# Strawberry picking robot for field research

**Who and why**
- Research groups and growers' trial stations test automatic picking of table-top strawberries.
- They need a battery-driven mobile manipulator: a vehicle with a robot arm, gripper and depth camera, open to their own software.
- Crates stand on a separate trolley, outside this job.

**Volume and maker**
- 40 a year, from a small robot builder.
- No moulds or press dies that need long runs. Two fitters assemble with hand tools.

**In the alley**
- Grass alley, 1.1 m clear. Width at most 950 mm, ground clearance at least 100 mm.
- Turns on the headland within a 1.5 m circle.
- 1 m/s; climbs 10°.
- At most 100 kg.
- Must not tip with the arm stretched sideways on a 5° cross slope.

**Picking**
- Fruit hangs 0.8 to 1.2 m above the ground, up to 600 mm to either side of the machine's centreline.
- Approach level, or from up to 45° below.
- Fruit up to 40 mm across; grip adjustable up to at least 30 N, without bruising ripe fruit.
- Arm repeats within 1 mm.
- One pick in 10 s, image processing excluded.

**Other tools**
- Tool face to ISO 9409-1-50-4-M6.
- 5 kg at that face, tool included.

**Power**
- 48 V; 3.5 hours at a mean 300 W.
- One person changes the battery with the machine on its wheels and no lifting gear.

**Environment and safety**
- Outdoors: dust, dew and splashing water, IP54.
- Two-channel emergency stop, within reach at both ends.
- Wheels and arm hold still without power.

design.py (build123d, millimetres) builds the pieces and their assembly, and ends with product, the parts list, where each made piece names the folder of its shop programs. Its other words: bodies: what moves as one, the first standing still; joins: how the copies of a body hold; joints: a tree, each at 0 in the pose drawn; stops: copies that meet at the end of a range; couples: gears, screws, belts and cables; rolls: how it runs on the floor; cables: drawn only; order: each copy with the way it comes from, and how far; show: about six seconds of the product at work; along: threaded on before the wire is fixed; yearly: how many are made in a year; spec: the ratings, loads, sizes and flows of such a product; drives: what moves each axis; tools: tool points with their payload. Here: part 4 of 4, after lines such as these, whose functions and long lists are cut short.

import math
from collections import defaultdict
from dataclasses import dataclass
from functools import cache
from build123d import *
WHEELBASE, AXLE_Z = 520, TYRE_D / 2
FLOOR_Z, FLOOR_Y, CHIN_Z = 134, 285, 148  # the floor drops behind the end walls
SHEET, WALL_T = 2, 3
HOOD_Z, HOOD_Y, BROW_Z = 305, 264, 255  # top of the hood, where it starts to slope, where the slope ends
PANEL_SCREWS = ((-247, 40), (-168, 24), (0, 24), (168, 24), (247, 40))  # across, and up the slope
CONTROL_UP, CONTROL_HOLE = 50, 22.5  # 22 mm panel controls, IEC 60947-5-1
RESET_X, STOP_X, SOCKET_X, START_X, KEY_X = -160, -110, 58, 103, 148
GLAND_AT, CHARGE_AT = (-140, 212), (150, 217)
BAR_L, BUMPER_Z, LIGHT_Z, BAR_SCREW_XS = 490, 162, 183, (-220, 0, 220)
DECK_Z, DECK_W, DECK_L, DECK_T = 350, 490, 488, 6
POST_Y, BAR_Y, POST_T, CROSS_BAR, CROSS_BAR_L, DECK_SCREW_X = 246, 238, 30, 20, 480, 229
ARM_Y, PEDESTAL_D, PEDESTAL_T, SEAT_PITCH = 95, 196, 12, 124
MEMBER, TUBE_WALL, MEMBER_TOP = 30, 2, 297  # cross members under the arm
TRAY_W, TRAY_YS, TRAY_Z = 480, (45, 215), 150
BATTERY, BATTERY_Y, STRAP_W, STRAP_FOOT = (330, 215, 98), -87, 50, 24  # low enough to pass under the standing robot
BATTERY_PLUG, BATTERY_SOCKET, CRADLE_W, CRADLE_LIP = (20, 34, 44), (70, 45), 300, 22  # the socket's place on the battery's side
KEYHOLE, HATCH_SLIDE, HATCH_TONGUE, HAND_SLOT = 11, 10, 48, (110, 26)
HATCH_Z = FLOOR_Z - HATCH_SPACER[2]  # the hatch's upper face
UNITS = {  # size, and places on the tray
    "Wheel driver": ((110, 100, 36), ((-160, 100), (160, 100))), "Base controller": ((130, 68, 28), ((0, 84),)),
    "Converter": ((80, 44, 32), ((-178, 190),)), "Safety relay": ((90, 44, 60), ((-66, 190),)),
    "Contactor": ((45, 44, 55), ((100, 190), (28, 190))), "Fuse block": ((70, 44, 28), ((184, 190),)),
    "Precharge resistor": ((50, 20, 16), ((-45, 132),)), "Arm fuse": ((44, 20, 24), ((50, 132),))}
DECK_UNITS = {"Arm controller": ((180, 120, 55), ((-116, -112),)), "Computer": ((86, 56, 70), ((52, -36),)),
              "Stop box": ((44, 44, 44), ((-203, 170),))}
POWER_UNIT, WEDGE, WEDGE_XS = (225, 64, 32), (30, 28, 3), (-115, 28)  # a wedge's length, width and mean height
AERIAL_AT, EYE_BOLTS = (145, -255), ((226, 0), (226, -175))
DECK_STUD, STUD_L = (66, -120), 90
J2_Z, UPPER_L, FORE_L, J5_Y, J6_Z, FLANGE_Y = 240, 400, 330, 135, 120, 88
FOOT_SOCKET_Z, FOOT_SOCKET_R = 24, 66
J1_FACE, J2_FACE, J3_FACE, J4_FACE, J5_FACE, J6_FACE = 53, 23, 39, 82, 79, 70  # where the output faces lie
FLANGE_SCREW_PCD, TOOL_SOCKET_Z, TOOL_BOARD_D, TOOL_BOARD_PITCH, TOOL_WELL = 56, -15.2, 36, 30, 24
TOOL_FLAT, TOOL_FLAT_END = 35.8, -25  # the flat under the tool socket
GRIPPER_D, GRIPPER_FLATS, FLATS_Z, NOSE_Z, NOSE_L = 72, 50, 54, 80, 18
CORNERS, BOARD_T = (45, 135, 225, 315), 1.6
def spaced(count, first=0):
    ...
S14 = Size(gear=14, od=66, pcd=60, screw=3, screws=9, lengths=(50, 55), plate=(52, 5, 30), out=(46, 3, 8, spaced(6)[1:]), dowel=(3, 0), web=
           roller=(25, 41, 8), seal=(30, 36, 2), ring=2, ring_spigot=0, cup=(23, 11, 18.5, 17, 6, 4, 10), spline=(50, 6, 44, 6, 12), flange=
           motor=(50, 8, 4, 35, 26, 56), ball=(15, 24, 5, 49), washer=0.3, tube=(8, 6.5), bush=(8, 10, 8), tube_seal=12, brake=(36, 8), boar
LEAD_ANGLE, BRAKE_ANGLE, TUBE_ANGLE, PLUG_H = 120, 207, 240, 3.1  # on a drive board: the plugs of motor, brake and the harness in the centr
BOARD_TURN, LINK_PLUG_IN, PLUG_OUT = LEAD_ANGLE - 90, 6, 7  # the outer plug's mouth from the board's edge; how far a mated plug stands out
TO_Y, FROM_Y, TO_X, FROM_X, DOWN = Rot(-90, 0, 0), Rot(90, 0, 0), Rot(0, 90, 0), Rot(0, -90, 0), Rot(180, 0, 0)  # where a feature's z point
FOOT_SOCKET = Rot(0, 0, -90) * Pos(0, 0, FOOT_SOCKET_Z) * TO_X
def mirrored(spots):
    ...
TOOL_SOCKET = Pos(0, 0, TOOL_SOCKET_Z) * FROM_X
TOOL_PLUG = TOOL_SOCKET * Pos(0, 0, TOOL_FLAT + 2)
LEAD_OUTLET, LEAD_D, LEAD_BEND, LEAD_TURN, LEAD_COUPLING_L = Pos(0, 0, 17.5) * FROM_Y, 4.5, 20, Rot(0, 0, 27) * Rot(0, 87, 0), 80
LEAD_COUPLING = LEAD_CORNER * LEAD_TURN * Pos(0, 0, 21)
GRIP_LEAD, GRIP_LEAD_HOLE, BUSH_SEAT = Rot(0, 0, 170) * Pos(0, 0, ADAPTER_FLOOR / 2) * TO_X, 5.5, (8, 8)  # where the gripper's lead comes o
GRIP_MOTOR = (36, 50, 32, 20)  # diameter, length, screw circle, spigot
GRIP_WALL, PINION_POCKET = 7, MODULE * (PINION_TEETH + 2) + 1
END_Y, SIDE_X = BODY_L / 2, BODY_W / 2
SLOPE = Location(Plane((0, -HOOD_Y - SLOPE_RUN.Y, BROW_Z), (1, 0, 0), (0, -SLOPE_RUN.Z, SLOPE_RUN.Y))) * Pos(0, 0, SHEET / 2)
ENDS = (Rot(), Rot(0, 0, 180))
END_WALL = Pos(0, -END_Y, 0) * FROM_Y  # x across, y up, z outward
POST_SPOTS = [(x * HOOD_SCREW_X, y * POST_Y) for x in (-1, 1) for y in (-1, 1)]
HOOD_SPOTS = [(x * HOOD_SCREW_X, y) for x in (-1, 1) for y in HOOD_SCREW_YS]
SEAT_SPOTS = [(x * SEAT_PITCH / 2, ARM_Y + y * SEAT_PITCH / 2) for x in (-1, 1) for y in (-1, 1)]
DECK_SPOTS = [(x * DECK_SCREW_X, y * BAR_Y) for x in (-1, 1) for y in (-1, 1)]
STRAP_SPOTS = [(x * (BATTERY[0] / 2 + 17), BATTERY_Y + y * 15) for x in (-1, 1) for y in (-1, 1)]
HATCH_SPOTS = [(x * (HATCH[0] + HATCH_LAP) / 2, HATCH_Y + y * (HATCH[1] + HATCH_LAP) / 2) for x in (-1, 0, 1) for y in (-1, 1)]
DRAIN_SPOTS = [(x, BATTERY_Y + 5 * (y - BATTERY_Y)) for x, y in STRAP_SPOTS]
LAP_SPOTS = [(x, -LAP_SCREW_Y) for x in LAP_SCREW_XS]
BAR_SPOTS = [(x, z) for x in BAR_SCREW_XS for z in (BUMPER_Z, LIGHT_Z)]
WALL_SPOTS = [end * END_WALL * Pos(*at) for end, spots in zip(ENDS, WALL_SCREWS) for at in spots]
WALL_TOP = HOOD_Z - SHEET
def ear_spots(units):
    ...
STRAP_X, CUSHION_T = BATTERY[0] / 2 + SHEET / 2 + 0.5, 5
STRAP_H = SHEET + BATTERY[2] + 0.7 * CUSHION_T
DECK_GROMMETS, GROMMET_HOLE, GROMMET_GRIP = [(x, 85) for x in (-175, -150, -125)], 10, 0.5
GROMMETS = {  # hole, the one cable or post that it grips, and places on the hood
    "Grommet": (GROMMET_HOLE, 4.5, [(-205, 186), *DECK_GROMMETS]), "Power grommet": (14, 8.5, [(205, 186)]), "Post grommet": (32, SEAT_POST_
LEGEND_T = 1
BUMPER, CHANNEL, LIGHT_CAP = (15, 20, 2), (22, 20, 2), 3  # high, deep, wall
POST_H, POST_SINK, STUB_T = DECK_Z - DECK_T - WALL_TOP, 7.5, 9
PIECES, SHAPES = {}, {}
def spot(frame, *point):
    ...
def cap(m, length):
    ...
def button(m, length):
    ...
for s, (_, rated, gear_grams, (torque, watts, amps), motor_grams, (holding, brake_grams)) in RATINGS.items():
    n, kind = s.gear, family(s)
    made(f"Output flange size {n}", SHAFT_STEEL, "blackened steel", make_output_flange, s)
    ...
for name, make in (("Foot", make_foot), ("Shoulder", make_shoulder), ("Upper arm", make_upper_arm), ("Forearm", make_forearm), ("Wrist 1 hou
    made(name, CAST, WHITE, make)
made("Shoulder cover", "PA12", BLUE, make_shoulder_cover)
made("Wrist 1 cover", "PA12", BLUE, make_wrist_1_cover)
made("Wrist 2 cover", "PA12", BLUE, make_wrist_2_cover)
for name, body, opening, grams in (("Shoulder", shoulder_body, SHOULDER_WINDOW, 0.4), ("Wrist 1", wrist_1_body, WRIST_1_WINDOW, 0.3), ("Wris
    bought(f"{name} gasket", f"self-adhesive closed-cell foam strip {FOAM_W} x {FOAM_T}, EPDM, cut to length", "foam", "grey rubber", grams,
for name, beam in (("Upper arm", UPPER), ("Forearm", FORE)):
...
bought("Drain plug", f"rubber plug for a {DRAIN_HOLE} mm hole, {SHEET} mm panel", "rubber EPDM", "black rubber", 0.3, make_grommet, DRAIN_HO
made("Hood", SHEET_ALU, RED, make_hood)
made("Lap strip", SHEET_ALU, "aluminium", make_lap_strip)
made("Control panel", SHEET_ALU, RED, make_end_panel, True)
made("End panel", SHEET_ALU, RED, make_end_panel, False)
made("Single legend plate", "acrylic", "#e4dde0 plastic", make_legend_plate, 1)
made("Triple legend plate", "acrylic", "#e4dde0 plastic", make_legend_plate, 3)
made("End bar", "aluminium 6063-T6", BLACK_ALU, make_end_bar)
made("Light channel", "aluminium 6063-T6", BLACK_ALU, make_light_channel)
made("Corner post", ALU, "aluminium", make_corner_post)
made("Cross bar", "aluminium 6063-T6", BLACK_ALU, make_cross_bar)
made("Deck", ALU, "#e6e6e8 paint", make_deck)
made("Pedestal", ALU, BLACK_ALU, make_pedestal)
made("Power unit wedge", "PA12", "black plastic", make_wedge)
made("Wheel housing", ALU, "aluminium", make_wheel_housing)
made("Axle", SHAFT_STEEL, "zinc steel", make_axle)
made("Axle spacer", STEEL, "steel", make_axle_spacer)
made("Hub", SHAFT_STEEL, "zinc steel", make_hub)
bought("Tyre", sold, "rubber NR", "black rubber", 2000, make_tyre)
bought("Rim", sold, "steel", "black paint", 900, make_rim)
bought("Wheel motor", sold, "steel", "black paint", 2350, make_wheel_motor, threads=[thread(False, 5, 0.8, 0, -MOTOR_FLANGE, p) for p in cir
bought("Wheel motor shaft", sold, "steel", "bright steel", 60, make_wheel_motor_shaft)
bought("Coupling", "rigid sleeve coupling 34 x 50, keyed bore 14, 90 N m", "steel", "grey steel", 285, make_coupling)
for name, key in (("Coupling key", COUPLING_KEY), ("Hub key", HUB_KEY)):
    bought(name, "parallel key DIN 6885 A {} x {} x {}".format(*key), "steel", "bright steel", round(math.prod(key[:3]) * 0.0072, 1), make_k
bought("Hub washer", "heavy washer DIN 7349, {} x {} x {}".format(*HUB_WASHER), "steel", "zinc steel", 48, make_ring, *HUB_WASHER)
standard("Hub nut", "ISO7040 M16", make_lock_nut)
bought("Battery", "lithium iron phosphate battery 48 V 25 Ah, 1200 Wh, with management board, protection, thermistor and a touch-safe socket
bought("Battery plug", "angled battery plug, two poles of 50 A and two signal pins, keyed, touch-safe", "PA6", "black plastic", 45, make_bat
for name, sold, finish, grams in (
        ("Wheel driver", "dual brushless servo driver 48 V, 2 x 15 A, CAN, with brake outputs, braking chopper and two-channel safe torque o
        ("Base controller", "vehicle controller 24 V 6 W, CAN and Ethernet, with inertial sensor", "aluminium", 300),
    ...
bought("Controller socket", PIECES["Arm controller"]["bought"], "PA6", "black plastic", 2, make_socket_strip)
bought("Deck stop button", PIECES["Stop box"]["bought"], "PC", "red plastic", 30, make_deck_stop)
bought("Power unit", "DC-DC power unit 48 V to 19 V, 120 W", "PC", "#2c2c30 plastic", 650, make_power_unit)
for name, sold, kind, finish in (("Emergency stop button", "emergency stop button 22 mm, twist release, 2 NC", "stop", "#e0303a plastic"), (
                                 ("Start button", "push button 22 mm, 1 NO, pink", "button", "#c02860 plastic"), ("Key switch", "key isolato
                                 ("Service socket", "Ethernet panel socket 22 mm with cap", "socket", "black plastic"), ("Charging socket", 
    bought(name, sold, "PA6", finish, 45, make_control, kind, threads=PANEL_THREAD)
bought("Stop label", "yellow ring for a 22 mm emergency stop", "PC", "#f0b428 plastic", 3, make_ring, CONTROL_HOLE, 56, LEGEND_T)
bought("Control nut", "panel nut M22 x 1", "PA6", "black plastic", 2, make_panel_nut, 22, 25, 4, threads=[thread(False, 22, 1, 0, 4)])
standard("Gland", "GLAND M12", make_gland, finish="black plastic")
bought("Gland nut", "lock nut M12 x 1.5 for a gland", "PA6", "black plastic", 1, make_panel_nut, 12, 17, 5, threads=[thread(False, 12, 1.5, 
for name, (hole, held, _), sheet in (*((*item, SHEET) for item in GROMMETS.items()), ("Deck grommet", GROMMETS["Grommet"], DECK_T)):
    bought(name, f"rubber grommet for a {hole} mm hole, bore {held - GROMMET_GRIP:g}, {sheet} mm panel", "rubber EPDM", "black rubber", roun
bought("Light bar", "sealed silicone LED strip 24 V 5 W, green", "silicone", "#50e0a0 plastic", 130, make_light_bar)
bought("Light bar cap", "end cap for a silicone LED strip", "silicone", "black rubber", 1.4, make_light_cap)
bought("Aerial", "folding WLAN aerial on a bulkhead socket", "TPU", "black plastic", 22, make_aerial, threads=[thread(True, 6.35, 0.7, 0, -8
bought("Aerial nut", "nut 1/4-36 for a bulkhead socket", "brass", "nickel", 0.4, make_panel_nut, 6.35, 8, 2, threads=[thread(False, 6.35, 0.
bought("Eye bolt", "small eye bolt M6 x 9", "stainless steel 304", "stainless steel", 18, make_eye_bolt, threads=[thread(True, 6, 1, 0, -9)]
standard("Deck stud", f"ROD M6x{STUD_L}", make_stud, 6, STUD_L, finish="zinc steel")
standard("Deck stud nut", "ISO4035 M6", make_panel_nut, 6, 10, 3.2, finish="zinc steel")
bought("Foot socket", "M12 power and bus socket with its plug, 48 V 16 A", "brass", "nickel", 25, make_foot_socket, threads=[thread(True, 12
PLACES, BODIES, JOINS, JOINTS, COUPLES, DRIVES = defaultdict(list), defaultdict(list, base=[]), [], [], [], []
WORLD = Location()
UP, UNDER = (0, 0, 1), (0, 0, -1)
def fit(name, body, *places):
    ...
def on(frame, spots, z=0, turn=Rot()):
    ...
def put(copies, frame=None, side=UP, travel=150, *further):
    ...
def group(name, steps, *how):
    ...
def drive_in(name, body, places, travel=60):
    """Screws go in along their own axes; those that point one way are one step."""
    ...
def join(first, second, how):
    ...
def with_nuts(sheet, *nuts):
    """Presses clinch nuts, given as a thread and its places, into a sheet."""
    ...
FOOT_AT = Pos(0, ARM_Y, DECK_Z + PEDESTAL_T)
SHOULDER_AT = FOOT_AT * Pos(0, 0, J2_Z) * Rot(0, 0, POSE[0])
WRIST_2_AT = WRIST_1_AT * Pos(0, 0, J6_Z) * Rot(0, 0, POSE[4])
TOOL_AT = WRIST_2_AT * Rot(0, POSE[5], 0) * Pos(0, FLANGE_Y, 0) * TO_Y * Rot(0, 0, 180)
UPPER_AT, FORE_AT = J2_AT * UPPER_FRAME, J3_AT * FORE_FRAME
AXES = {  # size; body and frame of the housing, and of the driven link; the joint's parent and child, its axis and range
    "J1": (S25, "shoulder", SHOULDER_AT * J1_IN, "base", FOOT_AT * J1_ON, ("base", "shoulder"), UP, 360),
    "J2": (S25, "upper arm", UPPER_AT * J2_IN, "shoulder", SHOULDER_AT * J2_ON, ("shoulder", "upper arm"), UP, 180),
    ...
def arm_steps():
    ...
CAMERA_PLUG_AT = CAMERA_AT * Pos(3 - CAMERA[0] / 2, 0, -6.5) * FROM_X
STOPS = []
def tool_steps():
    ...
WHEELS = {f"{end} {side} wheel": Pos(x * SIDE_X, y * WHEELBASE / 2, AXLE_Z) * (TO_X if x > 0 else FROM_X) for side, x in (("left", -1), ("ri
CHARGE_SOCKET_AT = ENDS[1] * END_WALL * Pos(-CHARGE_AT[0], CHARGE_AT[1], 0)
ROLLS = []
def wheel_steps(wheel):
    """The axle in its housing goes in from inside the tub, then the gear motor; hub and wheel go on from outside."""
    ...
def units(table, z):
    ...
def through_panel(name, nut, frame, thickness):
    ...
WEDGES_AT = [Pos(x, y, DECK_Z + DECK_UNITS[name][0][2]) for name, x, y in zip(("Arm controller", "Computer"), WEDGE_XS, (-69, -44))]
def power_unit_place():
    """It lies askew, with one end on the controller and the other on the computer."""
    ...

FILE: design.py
def base_steps():
    top, drives = (WORLD, UP, 220), [wheel_steps(wheel) for wheel in WHEELS]
    tub, tray, walls = fit("Tub", "base", WORLD), fit("Tray", "base", WORLD), fit("Side wall", "base", *(end * Pos(SIDE_X, 0, 0) for end in ENDS))
    members = fit("Cross member", "base", *(Pos(0, ARM_Y + y * SEAT_PITCH / 2, MEMBER_TOP - MEMBER / 2) for y in (-1, 1)))
    seats = fit("Seat post", "base", *on(WORLD, SEAT_SPOTS, MEMBER_TOP))
    for pair in ((tray + walls, tub), (members, walls), (seats[::2], members[:1]), (seats[1::2], members[1:])):
        join(*pair, "weld")  # MIG fillets
    ledges = [place for end in ENDS for place in on(end * SLOPE, PANEL_SCREWS, -2 * SHEET, DOWN)]
    steps = with_nuts(tub, (4, ledges + on(END_WALL, BAR_SPOTS, -SHEET, DOWN) + on(WORLD, WALL_SPOTS, -SHEET, DOWN)), (5, on(WORLD, HATCH_SPOTS, FLOOR_Z + SHEET)))
    steps += group("tray", with_nuts(tray, (4, on(WORLD, ear_spots(UNITS), TRAY_Z - SHEET, DOWN))), *top)
    right, left = (group(f"{side} wall", with_nuts([wall], *((m, on(end, [s for s in spots if s[0] > 0], WALL_TOP - WALL_T, DOWN)) for m, spots in ((4, HOOD_SPOTS), (5, POST_SPOTS)))), end, (1, 0, 0), 50)
                   for side, wall, end in zip(("right", "left"), walls, ENDS))
    spacers, seal = fit("Hatch spacer", "base", *on(WORLD, HATCH_SPOTS, HATCH_Z)), fit("Hatch seal", "base", Pos(0, 0, FLOOR_Z))
    join(spacers + seal, tub, "glue")  # after coating
    steps += [*right, put(members, WORLD, (-1, 0, 0), 40, (UP, 60)), *left, put(seats, *top), put(spacers + seal, WORLD, UNDER, 40)]
    steps += [step for stage in (0, 1) for drive in drives for step in drive[stage]] + units(UNITS, TRAY_Z)
    for name, nut, frame in (("Gland", "Gland nut", END_WALL * Pos(*GLAND_AT)), ("Charging socket", "Control nut", CHARGE_SOCKET_AT)):
        steps += [put(fit(nut, "base", frame * Pos(0, 0, -SHEET) * DOWN), frame, UNDER, 6, ((0, 1, 0), 28), (UNDER, 60), ((0, 1, 0), 100)), put(fit(name, "base", frame), frame, UP, 60)]
    channel, light = fit("Light channel", "base", END_WALL * Pos(0, LIGHT_Z, 0)), fit("Light bar", "base", END_WALL * Pos(0, LIGHT_Z, 0))
    caps = fit("Light bar cap", "base", *on(END_WALL, mirrored([((BAR_L - LIGHT_CAP) / 2, LIGHT_Z)])))
    join(light + caps, channel, "glue")  # silicone adhesive
    steps += [put(fit("End bar", "base", END_WALL * Pos(0, BUMPER_Z, BUMPER[1] / 2)), END_WALL), put(channel, END_WALL),
              *drive_in(button(4, 8), "base", on(END_WALL, BAR_SPOTS, 2) + WALL_SPOTS), put(light, END_WALL), put(caps, END_WALL)]
    panel = [put(fit("Control panel", "base", WORLD))]
    panel += [put(fit(name, "base", SLOPE * Pos(x, CONTROL_UP, 0)), SLOPE) for name, x in (("Single legend plate", RESET_X), ("Stop label", STOP_X), ("Triple legend plate", START_X))]
    for name, x in (("Reset button", RESET_X), ("Emergency stop button", STOP_X), ("Service socket", SOCKET_X), ("Start button", START_X), ("Key switch", KEY_X)):
        panel += through_panel(name, "Control nut", SLOPE * Pos(x, CONTROL_UP, LEGEND_T), SHEET + LEGEND_T)
    panel += through_panel("Aerial", "Aerial nut", Pos(*AERIAL_AT, HOOD_Z), SHEET)
    sheet, laps = fit("Hood", "base", WORLD), fit("Lap strip", "base", *(end * Pos(0, 0, WALL_TOP - SHEET) for end in ENDS))
    join(laps, sheet, "glue")  # sealing adhesive
    hood = [put(sheet), *(put(fit(name, "base", *on(WORLD, spots, HOOD_Z)), *top) for name, (_, _, spots) in GROMMETS.items())]
    for name, lap, end in zip(("rear", "front"), laps, ENDS):
        hood += group(f"{name} lap", with_nuts([lap], (4, on(end, LAP_SPOTS, WALL_TOP - SHEET, DOWN))), WORLD, UNDER, 40)
    panel_screws = lambda end: drive_in(button(4, 8), "base", on(end * SLOPE, PANEL_SCREWS) + on(end, LAP_SPOTS, HOOD_Z))
    stud = Pos(*DECK_STUD, DECK_Z)
    steps += [*group("hood", hood, *top), *drive_in(button(4, 8), "base", on(WORLD, HOOD_SPOTS, HOOD_Z)), *group("control panel", panel, SLOPE), *panel_screws(ENDS[0]),
              put(fit("Corner post", "base", *(Pos(x, y, WALL_TOP) * ENDS[x < 0] for x, y in POST_SPOTS)), *top), *drive_in(cap(5, 40), "base", on(WORLD, POST_SPOTS, WALL_TOP + POST_H - POST_SINK)),
              put(fit("Cross bar", "base", *(Pos(0, y, DECK_Z - DECK_T - CROSS_BAR / 2) for y in (-BAR_Y, BAR_Y))), *top), put(fit("Deck", "base", Pos(0, 0, DECK_Z - DECK_T)), *top),
              put(fit("Deck grommet", "base", *on(WORLD, DECK_GROMMETS, DECK_Z)), *top),
              *drive_in(button(5, 35), "base", on(WORLD, DECK_SPOTS, DECK_Z)), *drive_in("Eye bolt", "base", on(WORLD, EYE_BOLTS, DECK_Z)),
              *drive_in("Deck stud", "base", [stud * Pos(0, 0, STUD_L - DECK_T)]), *drive_in("Deck stud nut", "base", [stud], STUD_L),
              put(fit("End panel", "base", ENDS[1]), WORLD, (0, 1, 0)), *panel_screws(ENDS[1])]  # the service lid over fuses, contactors and safety relay
    return steps + [step for drive in drives for step in drive[2]]


BATTERY_PLUG_AT = Pos(BATTERY[0] / 2, BATTERY_Y + BATTERY_SOCKET[0], HATCH_Z + SHEET + BATTERY_SOCKET[1])


def battery_steps():
    """Strapped to its hatch, the battery is pushed under the standing robot, plugged in, lifted and hung on the hatch's screws."""
    at, under = Pos(0, BATTERY_Y, HATCH_Z), HATCH_Z - SHEET
    strap, cushions = fit("Battery strap", "base", at), fit("Battery cushion", "base", *(at * Pos(x, 0, STRAP_H - CUSHION_T) for x in (-140, 140)))
    hatch, cradle = fit("Battery hatch", "base", Pos(0, 0, under)), fit("Battery cradle", "base", at)
    battery, plug = fit("Battery", "base", at * Pos(0, 0, SHEET)), fit("Battery plug", "base", BATTERY_PLUG_AT)
    join(cushions, strap, "glue")
    join(cradle, hatch, "weld")  # TIG stitches along its two ends
    join(plug, battery, "press")  # pushed home by hand
    pack = [put(hatch), put(fit("Drain plug", "base", *on(WORLD, DRAIN_SPOTS, under, DOWN)), WORLD, UNDER, 30), put(cradle, WORLD), put(battery, WORLD),
            *group("strap", [*with_nuts(strap, (4, on(WORLD, STRAP_SPOTS, HATCH_Z + SHEET))), put(cushions, WORLD, UNDER, 140)], WORLD),
            *drive_in(button(4, 8), "base", on(WORLD, STRAP_SPOTS, under, DOWN)), put(plug, WORLD, (1, 0, 0), 30)]
    return [*group("battery", pack, WORLD, UNDER, 3, ((0, -1, 0), HATCH_SLIDE), (UNDER, 122), ((0, -1, 0), 450)), *drive_in(button(5, 12), "base", on(WORLD, HATCH_SPOTS, under, DOWN))]


def deck_steps():
    steps = units(DECK_UNITS, DECK_Z)
    (_, deep, high), ((x, y),) = DECK_UNITS["Arm controller"]
    steps[0]["put"] += fit("Controller socket", "base", *(Pos(x + 19 * (k - (count - 1) / 2), y - deep / 2, DECK_Z + z) for z, count in ((high - 16, 8), (15, 6)) for k in range(count)))
    (_, _, high), (at,) = DECK_UNITS["Stop box"]
    steps[2]["put"] += fit("Deck stop button", "base", Pos(*at, DECK_Z + high))
    unit = fit("Power unit", "base", power_unit_place())
    wedges = fit("Power unit wedge", "base", *WEDGES_AT)
    for wedge, below in zip(wedges, ("Arm controller-1", "Computer-1")):
        join([wedge], [below, *unit], "glue")  # acrylic mounting tape on both faces
    return steps + [put(wedges, WORLD), put(unit, WORLD)]


def seat_steps():
    screws = fit(cap(8, 30), "base", *on(WORLD, SEAT_SPOTS, DECK_Z + PEDESTAL_T))
    return [put([screw], WORLD, UP, 70, ((x, 0, 0), 450)) for screw, (x, _) in zip(screws, SEAT_SPOTS)]


ORDER = [*base_steps(), *group("arm", arm_steps(), WORLD, UP, 60), *seat_steps(), *deck_steps(), *tool_steps(), *battery_steps()]


# ---------------------------------------------------------------- cables
CABLES = []
BLACK, GREY, PAIR, PHASES, BUS = ("black",), ("grey",), ("red", "black"), ("brown", "black", "grey"), ("red", "black", "yellow")


def cable(d, colours, corners, radius=1000):
    """Wires side by side along (body, point) corners, each rounded to the radius or as far as its two runs allow."""
    points = [Vector(*point) for _, point in corners]
    runs = [b - a for a, b in zip(points, points[1:])]
    room = [run.length * (0.95 if k in (0, len(runs) - 1) else 0.5) for k, run in enumerate(runs)]
    side = Plane((0, 0, 0), z_dir=runs[0]).x_dir
    stations = [(corners[0][0], points[0], runs[0].normalized(), side)]
    for k in range(1, len(runs)):
        ahead, angle, pivot = runs[k - 1].normalized(), runs[k - 1].get_angle(runs[k]), Axis((0, 0, 0), runs[k - 1].cross(runs[k]))
        half = math.tan(math.radians(angle / 2))
        reach = min(radius * half, room[k - 1], room[k])
        spoke = ahead.cross(pivot.direction) * (reach / half)
        for turn in (0, angle / 2, angle):
            point = points[k] - ahead * reach - spoke + spoke.rotate(pivot, turn)
            if (point - stations[-1][1]).length > 0.4:
                stations.append((corners[k][0], point, ahead.rotate(pivot, turn), side.rotate(pivot, turn)))
        side = side.rotate(pivot, angle)
    stations.append((corners[-1][0], points[-1], runs[-1].normalized(), side))
    lay = (0, 0.52 * d, 0.6 * d)[len(colours) - 1]
    for colour, turn in zip(colours, spaced(len(colours))):
        through = [[body, [round(v, 2) for v in point + side.rotate(Axis((0, 0, 0), ahead), turn) * lay], [round(v, 4) for v in ahead]] for body, point, ahead, side in stations]
        CABLES.append({"d": d, "finish": f"{colour} rubber", "through": through})


def along(body, frame, *points):
    return [(body, spot(frame, *point)) for point in points]


def link_plug(joint, straight):
    """From a drive board's outer plug, straight out."""
    s, link, fixed = AXES[joint][:3]
    return along(link, fixed, *((s.board[0] / 2 + r, 0, s.board0 + BOARD_T + PLUG_H) for r in (-LINK_PLUG_IN - 6, straight)))


def tube_plug(joint, beyond):
    """From a drive board's inner plug, through the centre tube and so far past the output flange."""
    s, link, fixed, driven, turning = AXES[joint][:5]
    high = s.board0 + BOARD_T + PLUG_H
    return along(link, fixed * Rot(0, 0, TUBE_ANGLE), (s.board[3] + 6, 0, high), (0, 0, high)) + along(driven, turning, (0, 0, -beyond))


def arm_cables():
    for corners, radius in (
            (tube_plug("J1", J1_FACE - FOOT_SOCKET_Z) + along("base", FOOT_AT * FOOT_SOCKET, (0, 0, FOOT_SOCKET_R - 9)), 6.6),
            (link_plug("J1", 8) + along("shoulder", SHOULDER_AT, (0, -38, -25)) + tube_plug("J2", J2_FACE + 13)[::-1], 6.6),
            (link_plug("J2", 30) + along("upper arm", UPPER_AT, (110, 0, 2), (UPPER_L - 110, 0, 2)) + link_plug("J3", 30)[::-1], 60),
            (tube_plug("J3", J3_FACE + 2) + along("forearm", FORE_AT, (FORE_L - 90, 0, 2)) + link_plug("J4", 30)[::-1], 6.6),
            (tube_plug("J4", 15) + link_plug("J5", 13)[::-1], 6.6),
            (tube_plug("J5", 9.7) + along("wrist 2", WRIST_2_AT, (0, -42, J5_FACE + 9.7 - J6_Z), (0, -42, S14.board[0] / 2 + 7.3)) + link_plug("J6", 7.3)[::-1], 6.6)):  # J6's plug faces the cover
        cable(1.8, BUS, corners, radius)
    cable(1, BUS, tube_plug("J6", TOOL_SOCKET_Z + FLANGE_Y - J6_FACE) + along("tool", TOOL_AT * TOOL_SOCKET, (0, 0, -6)), 4)
    for s, link, fixed, *_ in AXES.values():
        r, brake = s.board[1] / 2 - 1, s.wall1 + 5.5
        cable(1.5, PHASES, along(link, fixed * Rot(0, 0, LEAD_ANGLE), (r, 0, s.stack1 + s.motor[2]), (r, 0, s.board0 - 0.5)))
        cable(0.8, PAIR, along(link, fixed * Rot(0, 0, BRAKE_ANGLE), (s.brake[0] / 2, 0, brake), (r + 1, 0, brake), (r + 1, 0, s.board0 - 0.5)))
    cable(1, BUS, along("tool", TOOL_AT * TOOL_SOCKET, (0, 0, TOOL_FLAT - 5), (0, 0, 7.5)))
    cable(LEAD_D, BLACK, along("tool", TOOL_AT * TOOL_PLUG * LEAD_COUPLING, (0, 0, LEAD_COUPLING_L), (0, 0, LEAD_COUPLING_L + 25)) + along("tool", TOOL_AT, (-108, -20, 102), (-90, 0, 50))
          + along("tool", TOOL_AT * GRIP_LEAD, (0, 0, 74), (0, 0, -4)) + along("tool", TOOL_AT, (4, 0, NOSE_Z - GRIP_WALL - GRIP_MOTOR[1])), LEAD_BEND)


def terminal(name, x, y, copy=0):
    """A place on a unit's top, from its middle."""
    (_, _, high), spots = (UNITS | DECK_UNITS)[name]
    return spots[copy][0] + x, spots[copy][1] + y, (TRAY_Z if name in UNITS else DECK_Z) + high


def wire(d, colours, *points, radius=None):
    cable(d, colours, [("base", point) for point in points], radius or 4.5 * d)


def rise(start, level):
    return start, (*start[:2], level)


def hop(d, colours, start, end, level, *between):
    wire(d, colours, *rise(start, level), *((*point, level) for point in between), *rise(end, level)[::-1])


def coil(x, y, radius, first, quarters, z, climb):
    """Corners round which a spare length lies in turns."""
    return [spot(Pos(x, y, z + k * climb / 4) * Rot(0, 0, first + math.copysign(90, quarters) * k), radius * math.sqrt(2), 0, 0) for k in range(abs(quarters) + 1)]


def base_cables():
    outlet = lambda y: spot(BATTERY_PLUG_AT, BATTERY_PLUG[0] / 2, y, BATTERY_PLUG[2] - BATTERY_PLUG[1] / 2)
    wire(6, PAIR, *rise(outlet(4), 257), *((x, y, 257) for x, y in ((120, -70), (120, -170), (40, -170), (40, -30), (185, 50))),  # the loop lets the battery down to the ground
         (195, 110, 216), *rise(terminal("Fuse block", 18, -12), 216)[::-1])
    hop(5, PAIR, terminal("Fuse block", -26, -8), terminal("Contactor", 14, -8), 230)
    hop(5, PAIR, terminal("Contactor", -8, -8), terminal("Contactor", 14, -8, 1), 230)
    hop(4, PAIR, terminal("Contactor", 1, -15, 1), terminal("Wheel driver", -42, -38, 1), 224)
    hop(4, PAIR, terminal("Contactor", -14, -15, 1), terminal("Wheel driver", 42, -38), 224)
    hop(3, PAIR, terminal("Contactor", 0, -3, 1), terminal("Arm fuse", -14, 0), 236)
    for copy, x, level in ((0, -20, 246), (1, 20, 241)):
        hop(2, ("red",), terminal("Contactor", -10, 3, copy), terminal("Precharge resistor", x, 0), level)
        hop(3.5, GREY, terminal("Safety relay", 28 + 10 * copy, 16), terminal("Contactor", -14, 16, copy), 234 - 8 * copy)  # coil and mirror contact
        hop(3.5, GREY, terminal("Safety relay", 30 * copy - 8, -16), terminal("Wheel driver", 0, -44, copy), 250)  # safe torque off
    hop(2.5, PAIR, terminal("Fuse block", -26, 14), terminal("Converter", 30, 14), 218, (130, 224), (-120, 224))
    hop(2, PAIR, terminal("Converter", 30, 0), terminal("Safety relay", -38, 0), 222)
    hop(2, PAIR, terminal("Converter", 30, -14), terminal("Base controller", -55, 26), 196)
    wire(2.5, PAIR, spot(CHARGE_SOCKET_AT, 0, 0, -38), spot(CHARGE_SOCKET_AT, 0, 0, -80), *rise(terminal("Fuse block", 0, 14), CHARGE_AT[1])[::-1])
    for copy, side in enumerate((-1, 1)):
        hop(3.5, GREY, terminal("Base controller", side * 55, -4), terminal("Wheel driver", -side * 25, -30, copy), 202)
        motor_x, motor_z = side * 75, AXLE_Z + 30
        wire(7, BLACK, *rise(terminal("Wheel driver", side * 44, -31, copy), 238), (side * 245, 120, 238), (side * 245, WHEELBASE / 2, 238), *rise((motor_x, WHEELBASE / 2, motor_z), 238)[::-1], radius=22)
        wire(7, BLACK, *rise(terminal("Wheel driver", side * 44, -44, copy), 214), (side * 225, -150, 214), (side * 225, -205, 234), *rise((side * 180, -WHEELBASE / 2, motor_z), 234)[::-1], radius=22)
    tail = lambda x, depth: spot(SLOPE, x, CONTROL_UP, LEGEND_T - 38 - depth)
    for x, lane, depth, end in ((RESET_X, -182, 14, terminal("Safety relay", -26, -12)), (STOP_X, -176, 24, terminal("Safety relay", -12, -12)),
                                (START_X, 204, 14, terminal("Base controller", 50, -24)), (SOCKET_X, 198, 24, terminal("Base controller", 30, -26))):
        z = tail(x, depth)[2]
        wire(3.5, GREY, tail(x, 0), tail(x, depth), (x, -214, z), (lane, -214, z), (lane, (30 if x > 0 else 70) + depth / 2, z), *rise(end, z)[::-1], radius=11)
    wire(3.5, GREY, tail(KEY_X, 0), tail(KEY_X, 9), (KEY_X, -205, 270), (70, -150, 270), (70, -60, 270), *rise(outlet(-9), 270)[::-1], radius=11)
    wire(2.8, BLACK, *rise((*AERIAL_AT, HOOD_Z - 8), 286.5), (15, 5, 286.5), (15, 5, 248), *rise(terminal("Base controller", 10, -24), 248)[::-1], radius=9)


def deck_cables():
    (left, stop, halt, data), (right,), controller, computer = GROMMETS["Grommet"][2], GROMMETS["Power grommet"][2], terminal("Arm controller", 0, 0), terminal("Computer", 0, 0)
    (wide, deep, _), _ = DECK_UNITS["Arm controller"]
    side, front, unit = controller[0] + wide / 2, controller[1] - deep / 2, power_unit_place()
    under, lying = DECK_Z - 18, DECK_Z + 4
    gland = lambda z: spot(END_WALL, *GLAND_AT, z)
    wire(4, BLACK, *rise(terminal("Base controller", -30, -26), 204), (-186, 25, 204), (-186, -170, 204), (-150, -225, 222), gland(-35), gland(40), (-172, -END_Y - 40, 206),
         (-200, -END_Y - 18, 246), (-230, -END_Y - 16, 226), (-230, -END_Y - 16, LIGHT_Z + CHANNEL[0] / 2), radius=20)
    wire(8.5, BLACK, *rise(terminal("Arm fuse", 12, 0), 242), *rise((*right, 242), under), (268, right[1], under), (268, right[1], 420), (205, 150, 440), (135, 20, 400),
         *coil(computer[0] + 8, computer[1], 64, 315, -4, 405, -19), (side, computer[1] - 64, 386), radius=64)
    wire(4.5, BLACK, *rise(terminal("Fuse block", -12, 0), 276), *rise((*left, 276), under), (-262, left[1], under), (-262, 130, 400), (-190, 60, 465),
         spot(unit, -POWER_UNIT[0] / 2 - 45, 0, 16), spot(unit, -POWER_UNIT[0] / 2, 0, 16), radius=60)
    wire(4, BLACK, spot(unit, POWER_UNIT[0] / 2, 0, 16), spot(unit, POWER_UNIT[0] / 2 + 45, 0, 16), (142, -45, 414), (computer[0] + 43, -45, 414))
    wire(4.5, GREY, *rise(terminal("Safety relay", -30, 12), 260), *rise((*stop, 260), DECK_Z + 24), (-203, 110, DECK_Z + 24), (-203, 148, DECK_Z + 24))
    wire(4.5, GREY, *rise(terminal("Safety relay", -16, 8), 260), *rise((*halt, 260), DECK_Z + 30), (halt[0], front + deep, DECK_Z + 30))
    wire(4.5, GREY, *rise(terminal("Base controller", -40, 16), 212), *rise((*data, 212), DECK_Z + 50), (-60, -13, DECK_Z + 60), (computer[0] - 43, -13, DECK_Z + 60))
    socket = lambda k, far: (controller[0] + 19 * k, front - far, controller[2] - 16)
    wire(4.5, GREY, socket(-3.5, -2), socket(-3.5, 40), (-170, -275, 345), (-85, -275, 345), (-20, -190, 380), (10, -120, 412), (30, -100, 412), (30, computer[1] - 28, 412), radius=40)
    foot = lambda far: spot(FOOT_AT * FOOT_SOCKET, 0, 0, FOOT_SOCKET_R + 14 + far)
    wire(7, BLACK, (side, -150, lying + 6), *coil(82, -150, 48, 225, 6, lying, 8)[1:], (-12, -102, 370), foot(30), foot(0), radius=48)
    cable(4.5, BLACK, along("tool", CAMERA_PLUG_AT, (0, 0, 37), (0, 0, 75)) + along("tool", WORLD, (72, 205, 1220)) + along("base", WORLD, (-66, 112, 560), (-160, 50, 445),
          (-255, 0, 375), (-225, -38, lying), (-40, -38, lying + 8), (computer[0] - 43, -44, lying + 8)))


arm_cables()
base_cables()
deck_cables()

def copies(name):
    make, sizes = SHAPES[name]
    return [place * make(*sizes) for place in PLACES[name]]


if __name__ == "__main__":
    assembly = Compound(children=[
        *copies("Output flange size 25"),  # Output flange size 25
        *copies("Outer clamp ring size 25"),  # Outer clamp ring size 25
        *copies("Inner clamp ring size 25"),  # Inner clamp ring size 25
        *copies("Gear housing size 25"),  # Gear housing size 25
        *copies("Front flange size 25"),  # Front flange size 25
        *copies("Motor housing size 25"),  # Motor housing size 25
        *copies("Rotor shaft size 25"),  # Rotor shaft size 25
        *copies("Centre tube size 25"),  # Centre tube size 25
        *copies("Drive board large"),  # Drive board large
        *copies("Circular spline size 25"),  # Circular spline size 25
        *copies("Flexspline size 25"),  # Flexspline size 25
        *copies("Wave generator size 25"),  # Wave generator size 25
        *copies("Stator size 25"),  # Stator size 25
        *copies("Windings size 25"),  # Windings size 25
        *copies("Rotor size 25"),  # Rotor size 25
        *copies("Brake size 25"),  # Brake size 25
        *copies("Brake disc size 25"),  # Brake disc size 25
        *copies("Crossed roller outer ring large"),  # Crossed roller outer ring large
        *copies("Crossed roller inner ring large"),  # Crossed roller inner ring large
        *copies("Motor encoder ring large"),  # Motor encoder ring large
        *copies("Output encoder ring large"),  # Output encoder ring large
        *copies("Encoder reader large"),  # Encoder reader large
        *copies("Tube bush large"),  # Tube bush large
        *copies("Wave washer large"),  # Wave washer large
        *copies("Standoff large"),  # Standoff large
        *copies("Output flange size 20"),  # Output flange size 20
        *copies("Outer clamp ring size 20"),  # Outer clamp ring size 20
        *copies("Inner clamp ring size 20"),  # Inner clamp ring size 20
        *copies("Gear housing size 20"),  # Gear housing size 20
        *copies("Front flange size 20"),  # Front flange size 20
        *copies("Motor housing size 20"),  # Motor housing size 20
        *copies("Rotor shaft size 20"),  # Rotor shaft size 20
        *copies("Centre tube size 20"),  # Centre tube size 20
        *copies("Circular spline size 20"),  # Circular spline size 20
        *copies("Flexspline size 20"),  # Flexspline size 20
        *copies("Wave generator size 20"),  # Wave generator size 20
        *copies("Stator size 20"),  # Stator size 20
        *copies("Windings size 20"),  # Windings size 20
        *copies("Rotor size 20"),  # Rotor size 20
        *copies("Brake size 20"),  # Brake size 20
        *copies("Brake disc size 20"),  # Brake disc size 20
        *copies("Output flange size 14"),  # Output flange size 14
        *copies("Outer clamp ring size 14"),  # Outer clamp ring size 14
        *copies("Inner clamp ring size 14"),  # Inner clamp ring size 14
        *copies("Gear housing size 14"),  # Gear housing size 14
        *copies("Front flange size 14"),  # Front flange size 14
        *copies("Motor housing size 14"),  # Motor housing size 14
        *copies("Rotor shaft size 14"),  # Rotor shaft size 14
        *copies("Centre tube size 14"),  # Centre tube size 14
        *copies("Drive board small"),  # Drive board small
        *copies("Circular spline size 14"),  # Circular spline size 14
        *copies("Flexspline size 14"),  # Flexspline size 14
        *copies("Wave generator size 14"),  # Wave generator size 14
        *copies("Stator size 14"),  # Stator size 14
        *copies("Windings size 14"),  # Windings size 14
        *copies("Rotor size 14"),  # Rotor size 14
        *copies("Brake size 14"),  # Brake size 14
        *copies("Brake disc size 14"),  # Brake disc size 14
        *copies("Crossed roller outer ring small"),  # Crossed roller outer ring small
        *copies("Crossed roller inner ring small"),  # Crossed roller inner ring small
        *copies("Motor encoder ring small"),  # Motor encoder ring small
        *copies("Output encoder ring small"),  # Output encoder ring small
        *copies("Encoder reader small"),  # Encoder reader small
        *copies("Tube bush small"),  # Tube bush small
        *copies("Wave washer small"),  # Wave washer small
        *copies("Standoff small"),  # Standoff small
        *copies("Foot"),  # Foot
        *copies("Shoulder"),  # Shoulder
        *copies("Upper arm"),  # Upper arm
        *copies("Forearm"),  # Forearm
        *copies("Wrist 1 housing"),  # Wrist 1 housing
        *copies("Wrist 2 housing"),  # Wrist 2 housing
        *copies("Shoulder cover"),  # Shoulder cover
        *copies("Wrist 1 cover"),  # Wrist 1 cover
        *copies("Wrist 2 cover"),  # Wrist 2 cover
        *copies("Shoulder gasket"),  # Shoulder gasket
        *copies("Wrist 1 gasket"),  # Wrist 1 gasket
        *copies("Wrist 2 gasket"),  # Wrist 2 gasket
        *copies("Upper arm cover"),  # Upper arm cover
        *copies("Upper arm gasket"),  # Upper arm gasket
        *copies("Forearm cover"),  # Forearm cover
        *copies("Forearm gasket"),  # Forearm gasket
        *copies("Base ring"),  # Base ring
        *copies("Wrist ring"),  # Wrist ring
        *copies("Tool housing"),  # Tool housing
        *copies("Tool flange"),  # Tool flange
        *copies("Tool board"),  # Tool board
        *copies("Gripper adapter"),  # Gripper adapter
        *copies("Gripper body"),  # Gripper body
        *copies("Gripper nose"),  # Gripper nose
        *copies("Pinion"),  # Pinion
        *copies("Rack"),  # Rack
        *copies("Jaw slide"),  # Jaw slide
        *copies("Finger"),  # Finger
        *copies("Finger pad"),  # Finger pad
        *copies("Gripper motor"),  # Gripper motor
        *copies("Gripper motor shaft"),  # Gripper motor shaft
        *copies("Lead bush"),  # Lead bush
        *copies("Board spacer"),  # Board spacer
        *copies("Tool socket"),  # Tool socket
        *copies("Tool lead"),  # Tool lead
        *copies("Clamp upper band"),  # Clamp upper band
        *copies("Clamp lower band"),  # Clamp lower band
        *copies("Clamp liner"),  # Clamp liner
        *copies("Clamp screw"),  # Clamp screw
        *copies("Camera post"),  # Camera post
        *copies("Camera jam nut"),  # Camera jam nut
        *copies("Camera case"),  # Camera case
        *copies("Camera face"),  # Camera face
        *copies("Camera imager"),  # Camera imager
        *copies("Camera projector"),  # Camera projector
        *copies("Camera colour imager"),  # Camera colour imager
        *copies("Camera plug"),  # Camera plug
        *copies("Tub"),  # Tub
        *copies("Side wall"),  # Side wall
        *copies("Cross member"),  # Cross member
        *copies("Seat post"),  # Seat post
        *copies("Tray"),  # Tray
        *copies("Battery hatch"),  # Battery hatch
        *copies("Battery cradle"),  # Battery cradle
        *copies("Battery strap"),  # Battery strap
        *copies("Battery cushion"),  # Battery cushion
        *copies("Hatch seal"),  # Hatch seal
        *copies("Hatch spacer"),  # Hatch spacer
        *copies("Drain plug"),  # Drain plug
        *copies("Hood"),  # Hood
        *copies("Lap strip"),  # Lap strip
        *copies("Control panel"),  # Control panel
        *copies("End panel"),  # End panel
        *copies("Single legend plate"),  # Single legend plate
        *copies("Triple legend plate"),  # Triple legend plate
        *copies("End bar"),  # End bar
        *copies("Light channel"),  # Light channel
        *copies("Corner post"),  # Corner post
        *copies("Cross bar"),  # Cross bar
        *copies("Deck"),  # Deck
        *copies("Pedestal"),  # Pedestal
        *copies("Power unit wedge"),  # Power unit wedge
        *copies("Wheel housing"),  # Wheel housing
        *copies("Axle"),  # Axle
        *copies("Axle spacer"),  # Axle spacer
        *copies("Hub"),  # Hub
        *copies("Tyre"),  # Tyre
        *copies("Rim"),  # Rim
        *copies("Wheel motor"),  # Wheel motor
        *copies("Wheel motor shaft"),  # Wheel motor shaft
        *copies("Coupling"),  # Coupling
        *copies("Coupling key"),  # Coupling key
        *copies("Hub key"),  # Hub key
        *copies("Hub washer"),  # Hub washer
        *copies("Hub nut"),  # Hub nut
        *copies("Battery"),  # Battery
        *copies("Battery plug"),  # Battery plug
        *copies("Wheel driver"),  # Wheel driver
        *copies("Base controller"),  # Base controller
        *copies("Converter"),  # Converter
        *copies("Safety relay"),  # Safety relay
        *copies("Contactor"),  # Contactor
        *copies("Fuse block"),  # Fuse block
        *copies("Precharge resistor"),  # Precharge resistor
        *copies("Arm fuse"),  # Arm fuse
        *copies("Arm controller"),  # Arm controller
        *copies("Computer"),  # Computer
        *copies("Stop box"),  # Stop box
        *copies("Controller socket"),  # Controller socket
        *copies("Deck stop button"),  # Deck stop button
        *copies("Power unit"),  # Power unit
        *copies("Emergency stop button"),  # Emergency stop button
        *copies("Reset button"),  # Reset button
        *copies("Start button"),  # Start button
        *copies("Key switch"),  # Key switch
        *copies("Service socket"),  # Service socket
        *copies("Charging socket"),  # Charging socket
        *copies("Stop label"),  # Stop label
        *copies("Control nut"),  # Control nut
        *copies("Gland"),  # Gland
        *copies("Gland nut"),  # Gland nut
        *copies("Grommet"),  # Grommet
        *copies("Power grommet"),  # Power grommet
        *copies("Post grommet"),  # Post grommet
        *copies("Deck grommet"),  # Deck grommet
        *copies("Light bar"),  # Light bar
        *copies("Light bar cap"),  # Light bar cap
        *copies("Aerial"),  # Aerial
        *copies("Aerial nut"),  # Aerial nut
        *copies("Eye bolt"),  # Eye bolt
        *copies("Deck stud"),  # Deck stud
        *copies("Deck stud nut"),  # Deck stud nut
        *copies("Foot socket"),  # Foot socket
        *copies("Bearing 6005 outer ring"),  # Bearing 6005 outer ring
        *copies("Bearing 6005 inner ring"),  # Bearing 6005 inner ring
        *copies("Shaft seal 35x47x7"),  # Shaft seal 35x47x7
        *copies("Cap screw M6x16 with thread lock"),  # Cap screw M6x16 with thread lock
        *copies("Cap screw M5x70 with thread lock"),  # Cap screw M5x70 with thread lock
        *copies("Cap screw M8x14 with thread lock"),  # Cap screw M8x14 with thread lock
        *copies("Clinch nut M4"),  # Clinch nut M4
        *copies("Clinch nut M5"),  # Clinch nut M5
        *copies("Button screw M4x8 with nylon patch"),  # Button screw M4x8 with nylon patch
        *copies("Cap screw M5x40 with thread lock"),  # Cap screw M5x40 with thread lock
        *copies("Button screw M5x35 with nylon patch"),  # Button screw M5x35 with nylon patch
        *copies("Dowel 6x24"),  # Dowel 6x24
        *copies("Dowel 6x14"),  # Dowel 6x14
        *copies("Dowel 3x8"),  # Dowel 3x8
        *copies("Bearing 6804 outer ring"),  # Bearing 6804 outer ring
        *copies("Bearing 6804 inner ring"),  # Bearing 6804 inner ring
        *copies("Shaft seal 45x55x3"),  # Shaft seal 45x55x3
        *copies("Shaft seal 20x26x3"),  # Shaft seal 20x26x3
        *copies("Shaft seal 12x18x3"),  # Shaft seal 12x18x3
        *copies("Dowel 4x12"),  # Dowel 4x12
        *copies("Set screw M3x4 with thread lock"),  # Set screw M3x4 with thread lock
        *copies("O-ring 65x1"),  # O-ring 65x1
        *copies("Cap screw M4x55 with thread lock"),  # Cap screw M4x55 with thread lock
        *copies("Cap screw M2.5x12 with thread lock"),  # Cap screw M2.5x12 with thread lock
        *copies("Cap screw M4x65 with thread lock"),  # Cap screw M4x65 with thread lock
        *copies("O-ring 90x1.5"),  # O-ring 90x1.5
        *copies("Cap screw M5x12 with thread lock"),  # Cap screw M5x12 with thread lock
        *copies("Cap screw M5x16 with thread lock"),  # Cap screw M5x16 with thread lock
        *copies("Cap screw M3x12 with thread lock"),  # Cap screw M3x12 with thread lock
        *copies("Cap screw M3x55 with thread lock"),  # Cap screw M3x55 with thread lock
        *copies("Cap screw M3x65 with thread lock"),  # Cap screw M3x65 with thread lock
        *copies("O-ring 84x1.5"),  # O-ring 84x1.5
        *copies("Cap screw M8x20 with thread lock"),  # Cap screw M8x20 with thread lock
        *copies("Bearing 6802 outer ring"),  # Bearing 6802 outer ring
        *copies("Bearing 6802 inner ring"),  # Bearing 6802 inner ring
        *copies("Shaft seal 30x36x2"),  # Shaft seal 30x36x2
        *copies("Shaft seal 15x21x3"),  # Shaft seal 15x21x3
        *copies("Shaft seal 8x12x3"),  # Shaft seal 8x12x3
        *copies("O-ring 41x1"),  # O-ring 41x1
        *copies("Cap screw M4x10 with thread lock"),  # Cap screw M4x10 with thread lock
        *copies("Cap screw M3x50 with thread lock"),  # Cap screw M3x50 with thread lock
        *copies("O-ring 67x1.5"),  # O-ring 67x1.5
        *copies("Cap screw M3x8 with thread lock"),  # Cap screw M3x8 with thread lock
        *copies("Cap screw M2x6 with thread lock"),  # Cap screw M2x6 with thread lock
        *copies("Cap screw M3x20 with thread lock"),  # Cap screw M3x20 with thread lock
        *copies("Cap screw M2.5x8 with thread lock"),  # Cap screw M2.5x8 with thread lock
        *copies("Cap screw M8x30 with thread lock"),  # Cap screw M8x30 with thread lock
        *copies("Cap screw M2.5x6 with thread lock"),  # Cap screw M2.5x6 with thread lock
        *copies("Dowel 2.5x10"),  # Dowel 2.5x10
        *copies("Cap screw M4x20 with thread lock"),  # Cap screw M4x20 with thread lock
        *copies("Cap screw M6x12 with thread lock"),  # Cap screw M6x12 with thread lock
        *copies("Countersunk screw M3x10 with thread lock"),  # Countersunk screw M3x10 with thread lock
        *copies("Button screw M5x12 with nylon patch"),  # Button screw M5x12 with nylon patch
    ])

product = {
    "name": "Strawberry harvesting mobile manipulator robot",
    "yearly": 40,
    "pieces": PIECES,
    "bodies": dict(BODIES),
    "joins": JOINS,
    "joints": sorted(JOINTS, key=lambda joint: (joint["name"] not in AXES, joint["name"])),
    "couples": COUPLES,
    "stops": STOPS,
    "drives": DRIVES,
    "rolls": {"along": [0, 1, 0], "wheels": ROLLS},
    "tools": [{"on": "Tool flange-1", "at": spot(TOOL_AT, 0, 0, 0), "payload_kg": 5}],
    # 48 V: battery, switched on by the key > battery plug > 40 A main fuse (6 mm2); 10 A branch fuses for converter, power unit and charging socket
    #   48 V drive rail, 25 A: > two contactors in series > two wheel drivers (4 mm2), each to two motors with their brakes and encoders by one hybrid cable apiece
    #     the second contactor closes a second after the first, when the resistor across it has charged the drives
    #   48 V arm rail, 16 A for a second, while the wheels stand: contactors > 10 A time-lag arm fuse > arm controller > foot socket > from drive board to drive board
    #     each wrist board has a 4 A fuse for the harness beyond it
    #     each drive board: three phase leads to its stator, two chopped 24 V leads to its brake, a board-to-board plug to its encoder reader
    #     at peak torque a phase takes 7.9 A (J1, J2), 4.6 A (J3) or 2.6 A (wrists), through a contact of 8 A
    #     tool board > 24 V, 1 A and RS-485 > tool socket > tool lead > gripper motor, 0.8 A at its peak
    #   24 V, 10 A: converter > safety relay and base controller > light bar, start button, service socket, aerial, CAN to the wheel drivers
    #   19 V, 6 A: power unit > computer > 5 V and USB 3 to the camera, Ethernet to both controllers
    # Both stop buttons open two channels of the safety relay. It opens the wheel drivers' safe torque off and the arm controller's stop input, which close the brakes,
    #   and drops both contactors; the controller's shunt then drains the arm rail, so that no falling link holds a brake open. Reset needs both mirror contacts closed
    # A harness is threaded through its centre tube before its crimped contacts are pushed into their plug
    "cables": CABLES,
    "order": ORDER,
    "show": [{"move": {"roll": 300}, "seconds": 1.2},
             {"move": {"J1": 12, "J2": -22, "J3": 14, "J4": 8, "J5": -12, "grip": 100}, "seconds": 1.3},
             {"move": {"grip": -24}, "seconds": 0.6},
             {"move": {"J6": 45, "J2": -14, "J3": 6}, "seconds": 0.6},
             {"move": {"J1": 110, "J2": -30, "J3": -25, "J4": 62, "J5": -50, "J6": 0}, "seconds": 1.6},
             {"move": {"grip": 100}, "seconds": 0.5},
             {"move": {"J1": 0, "J2": 0, "J3": 0, "J4": 0, "J5": 0, "grip": 0}, "seconds": 1.4}],
    "spec": {"grams": 80000, "volts": 48, "watts": 300, "run_hours": 3.5, "use": "vehicle, outdoor"},
}
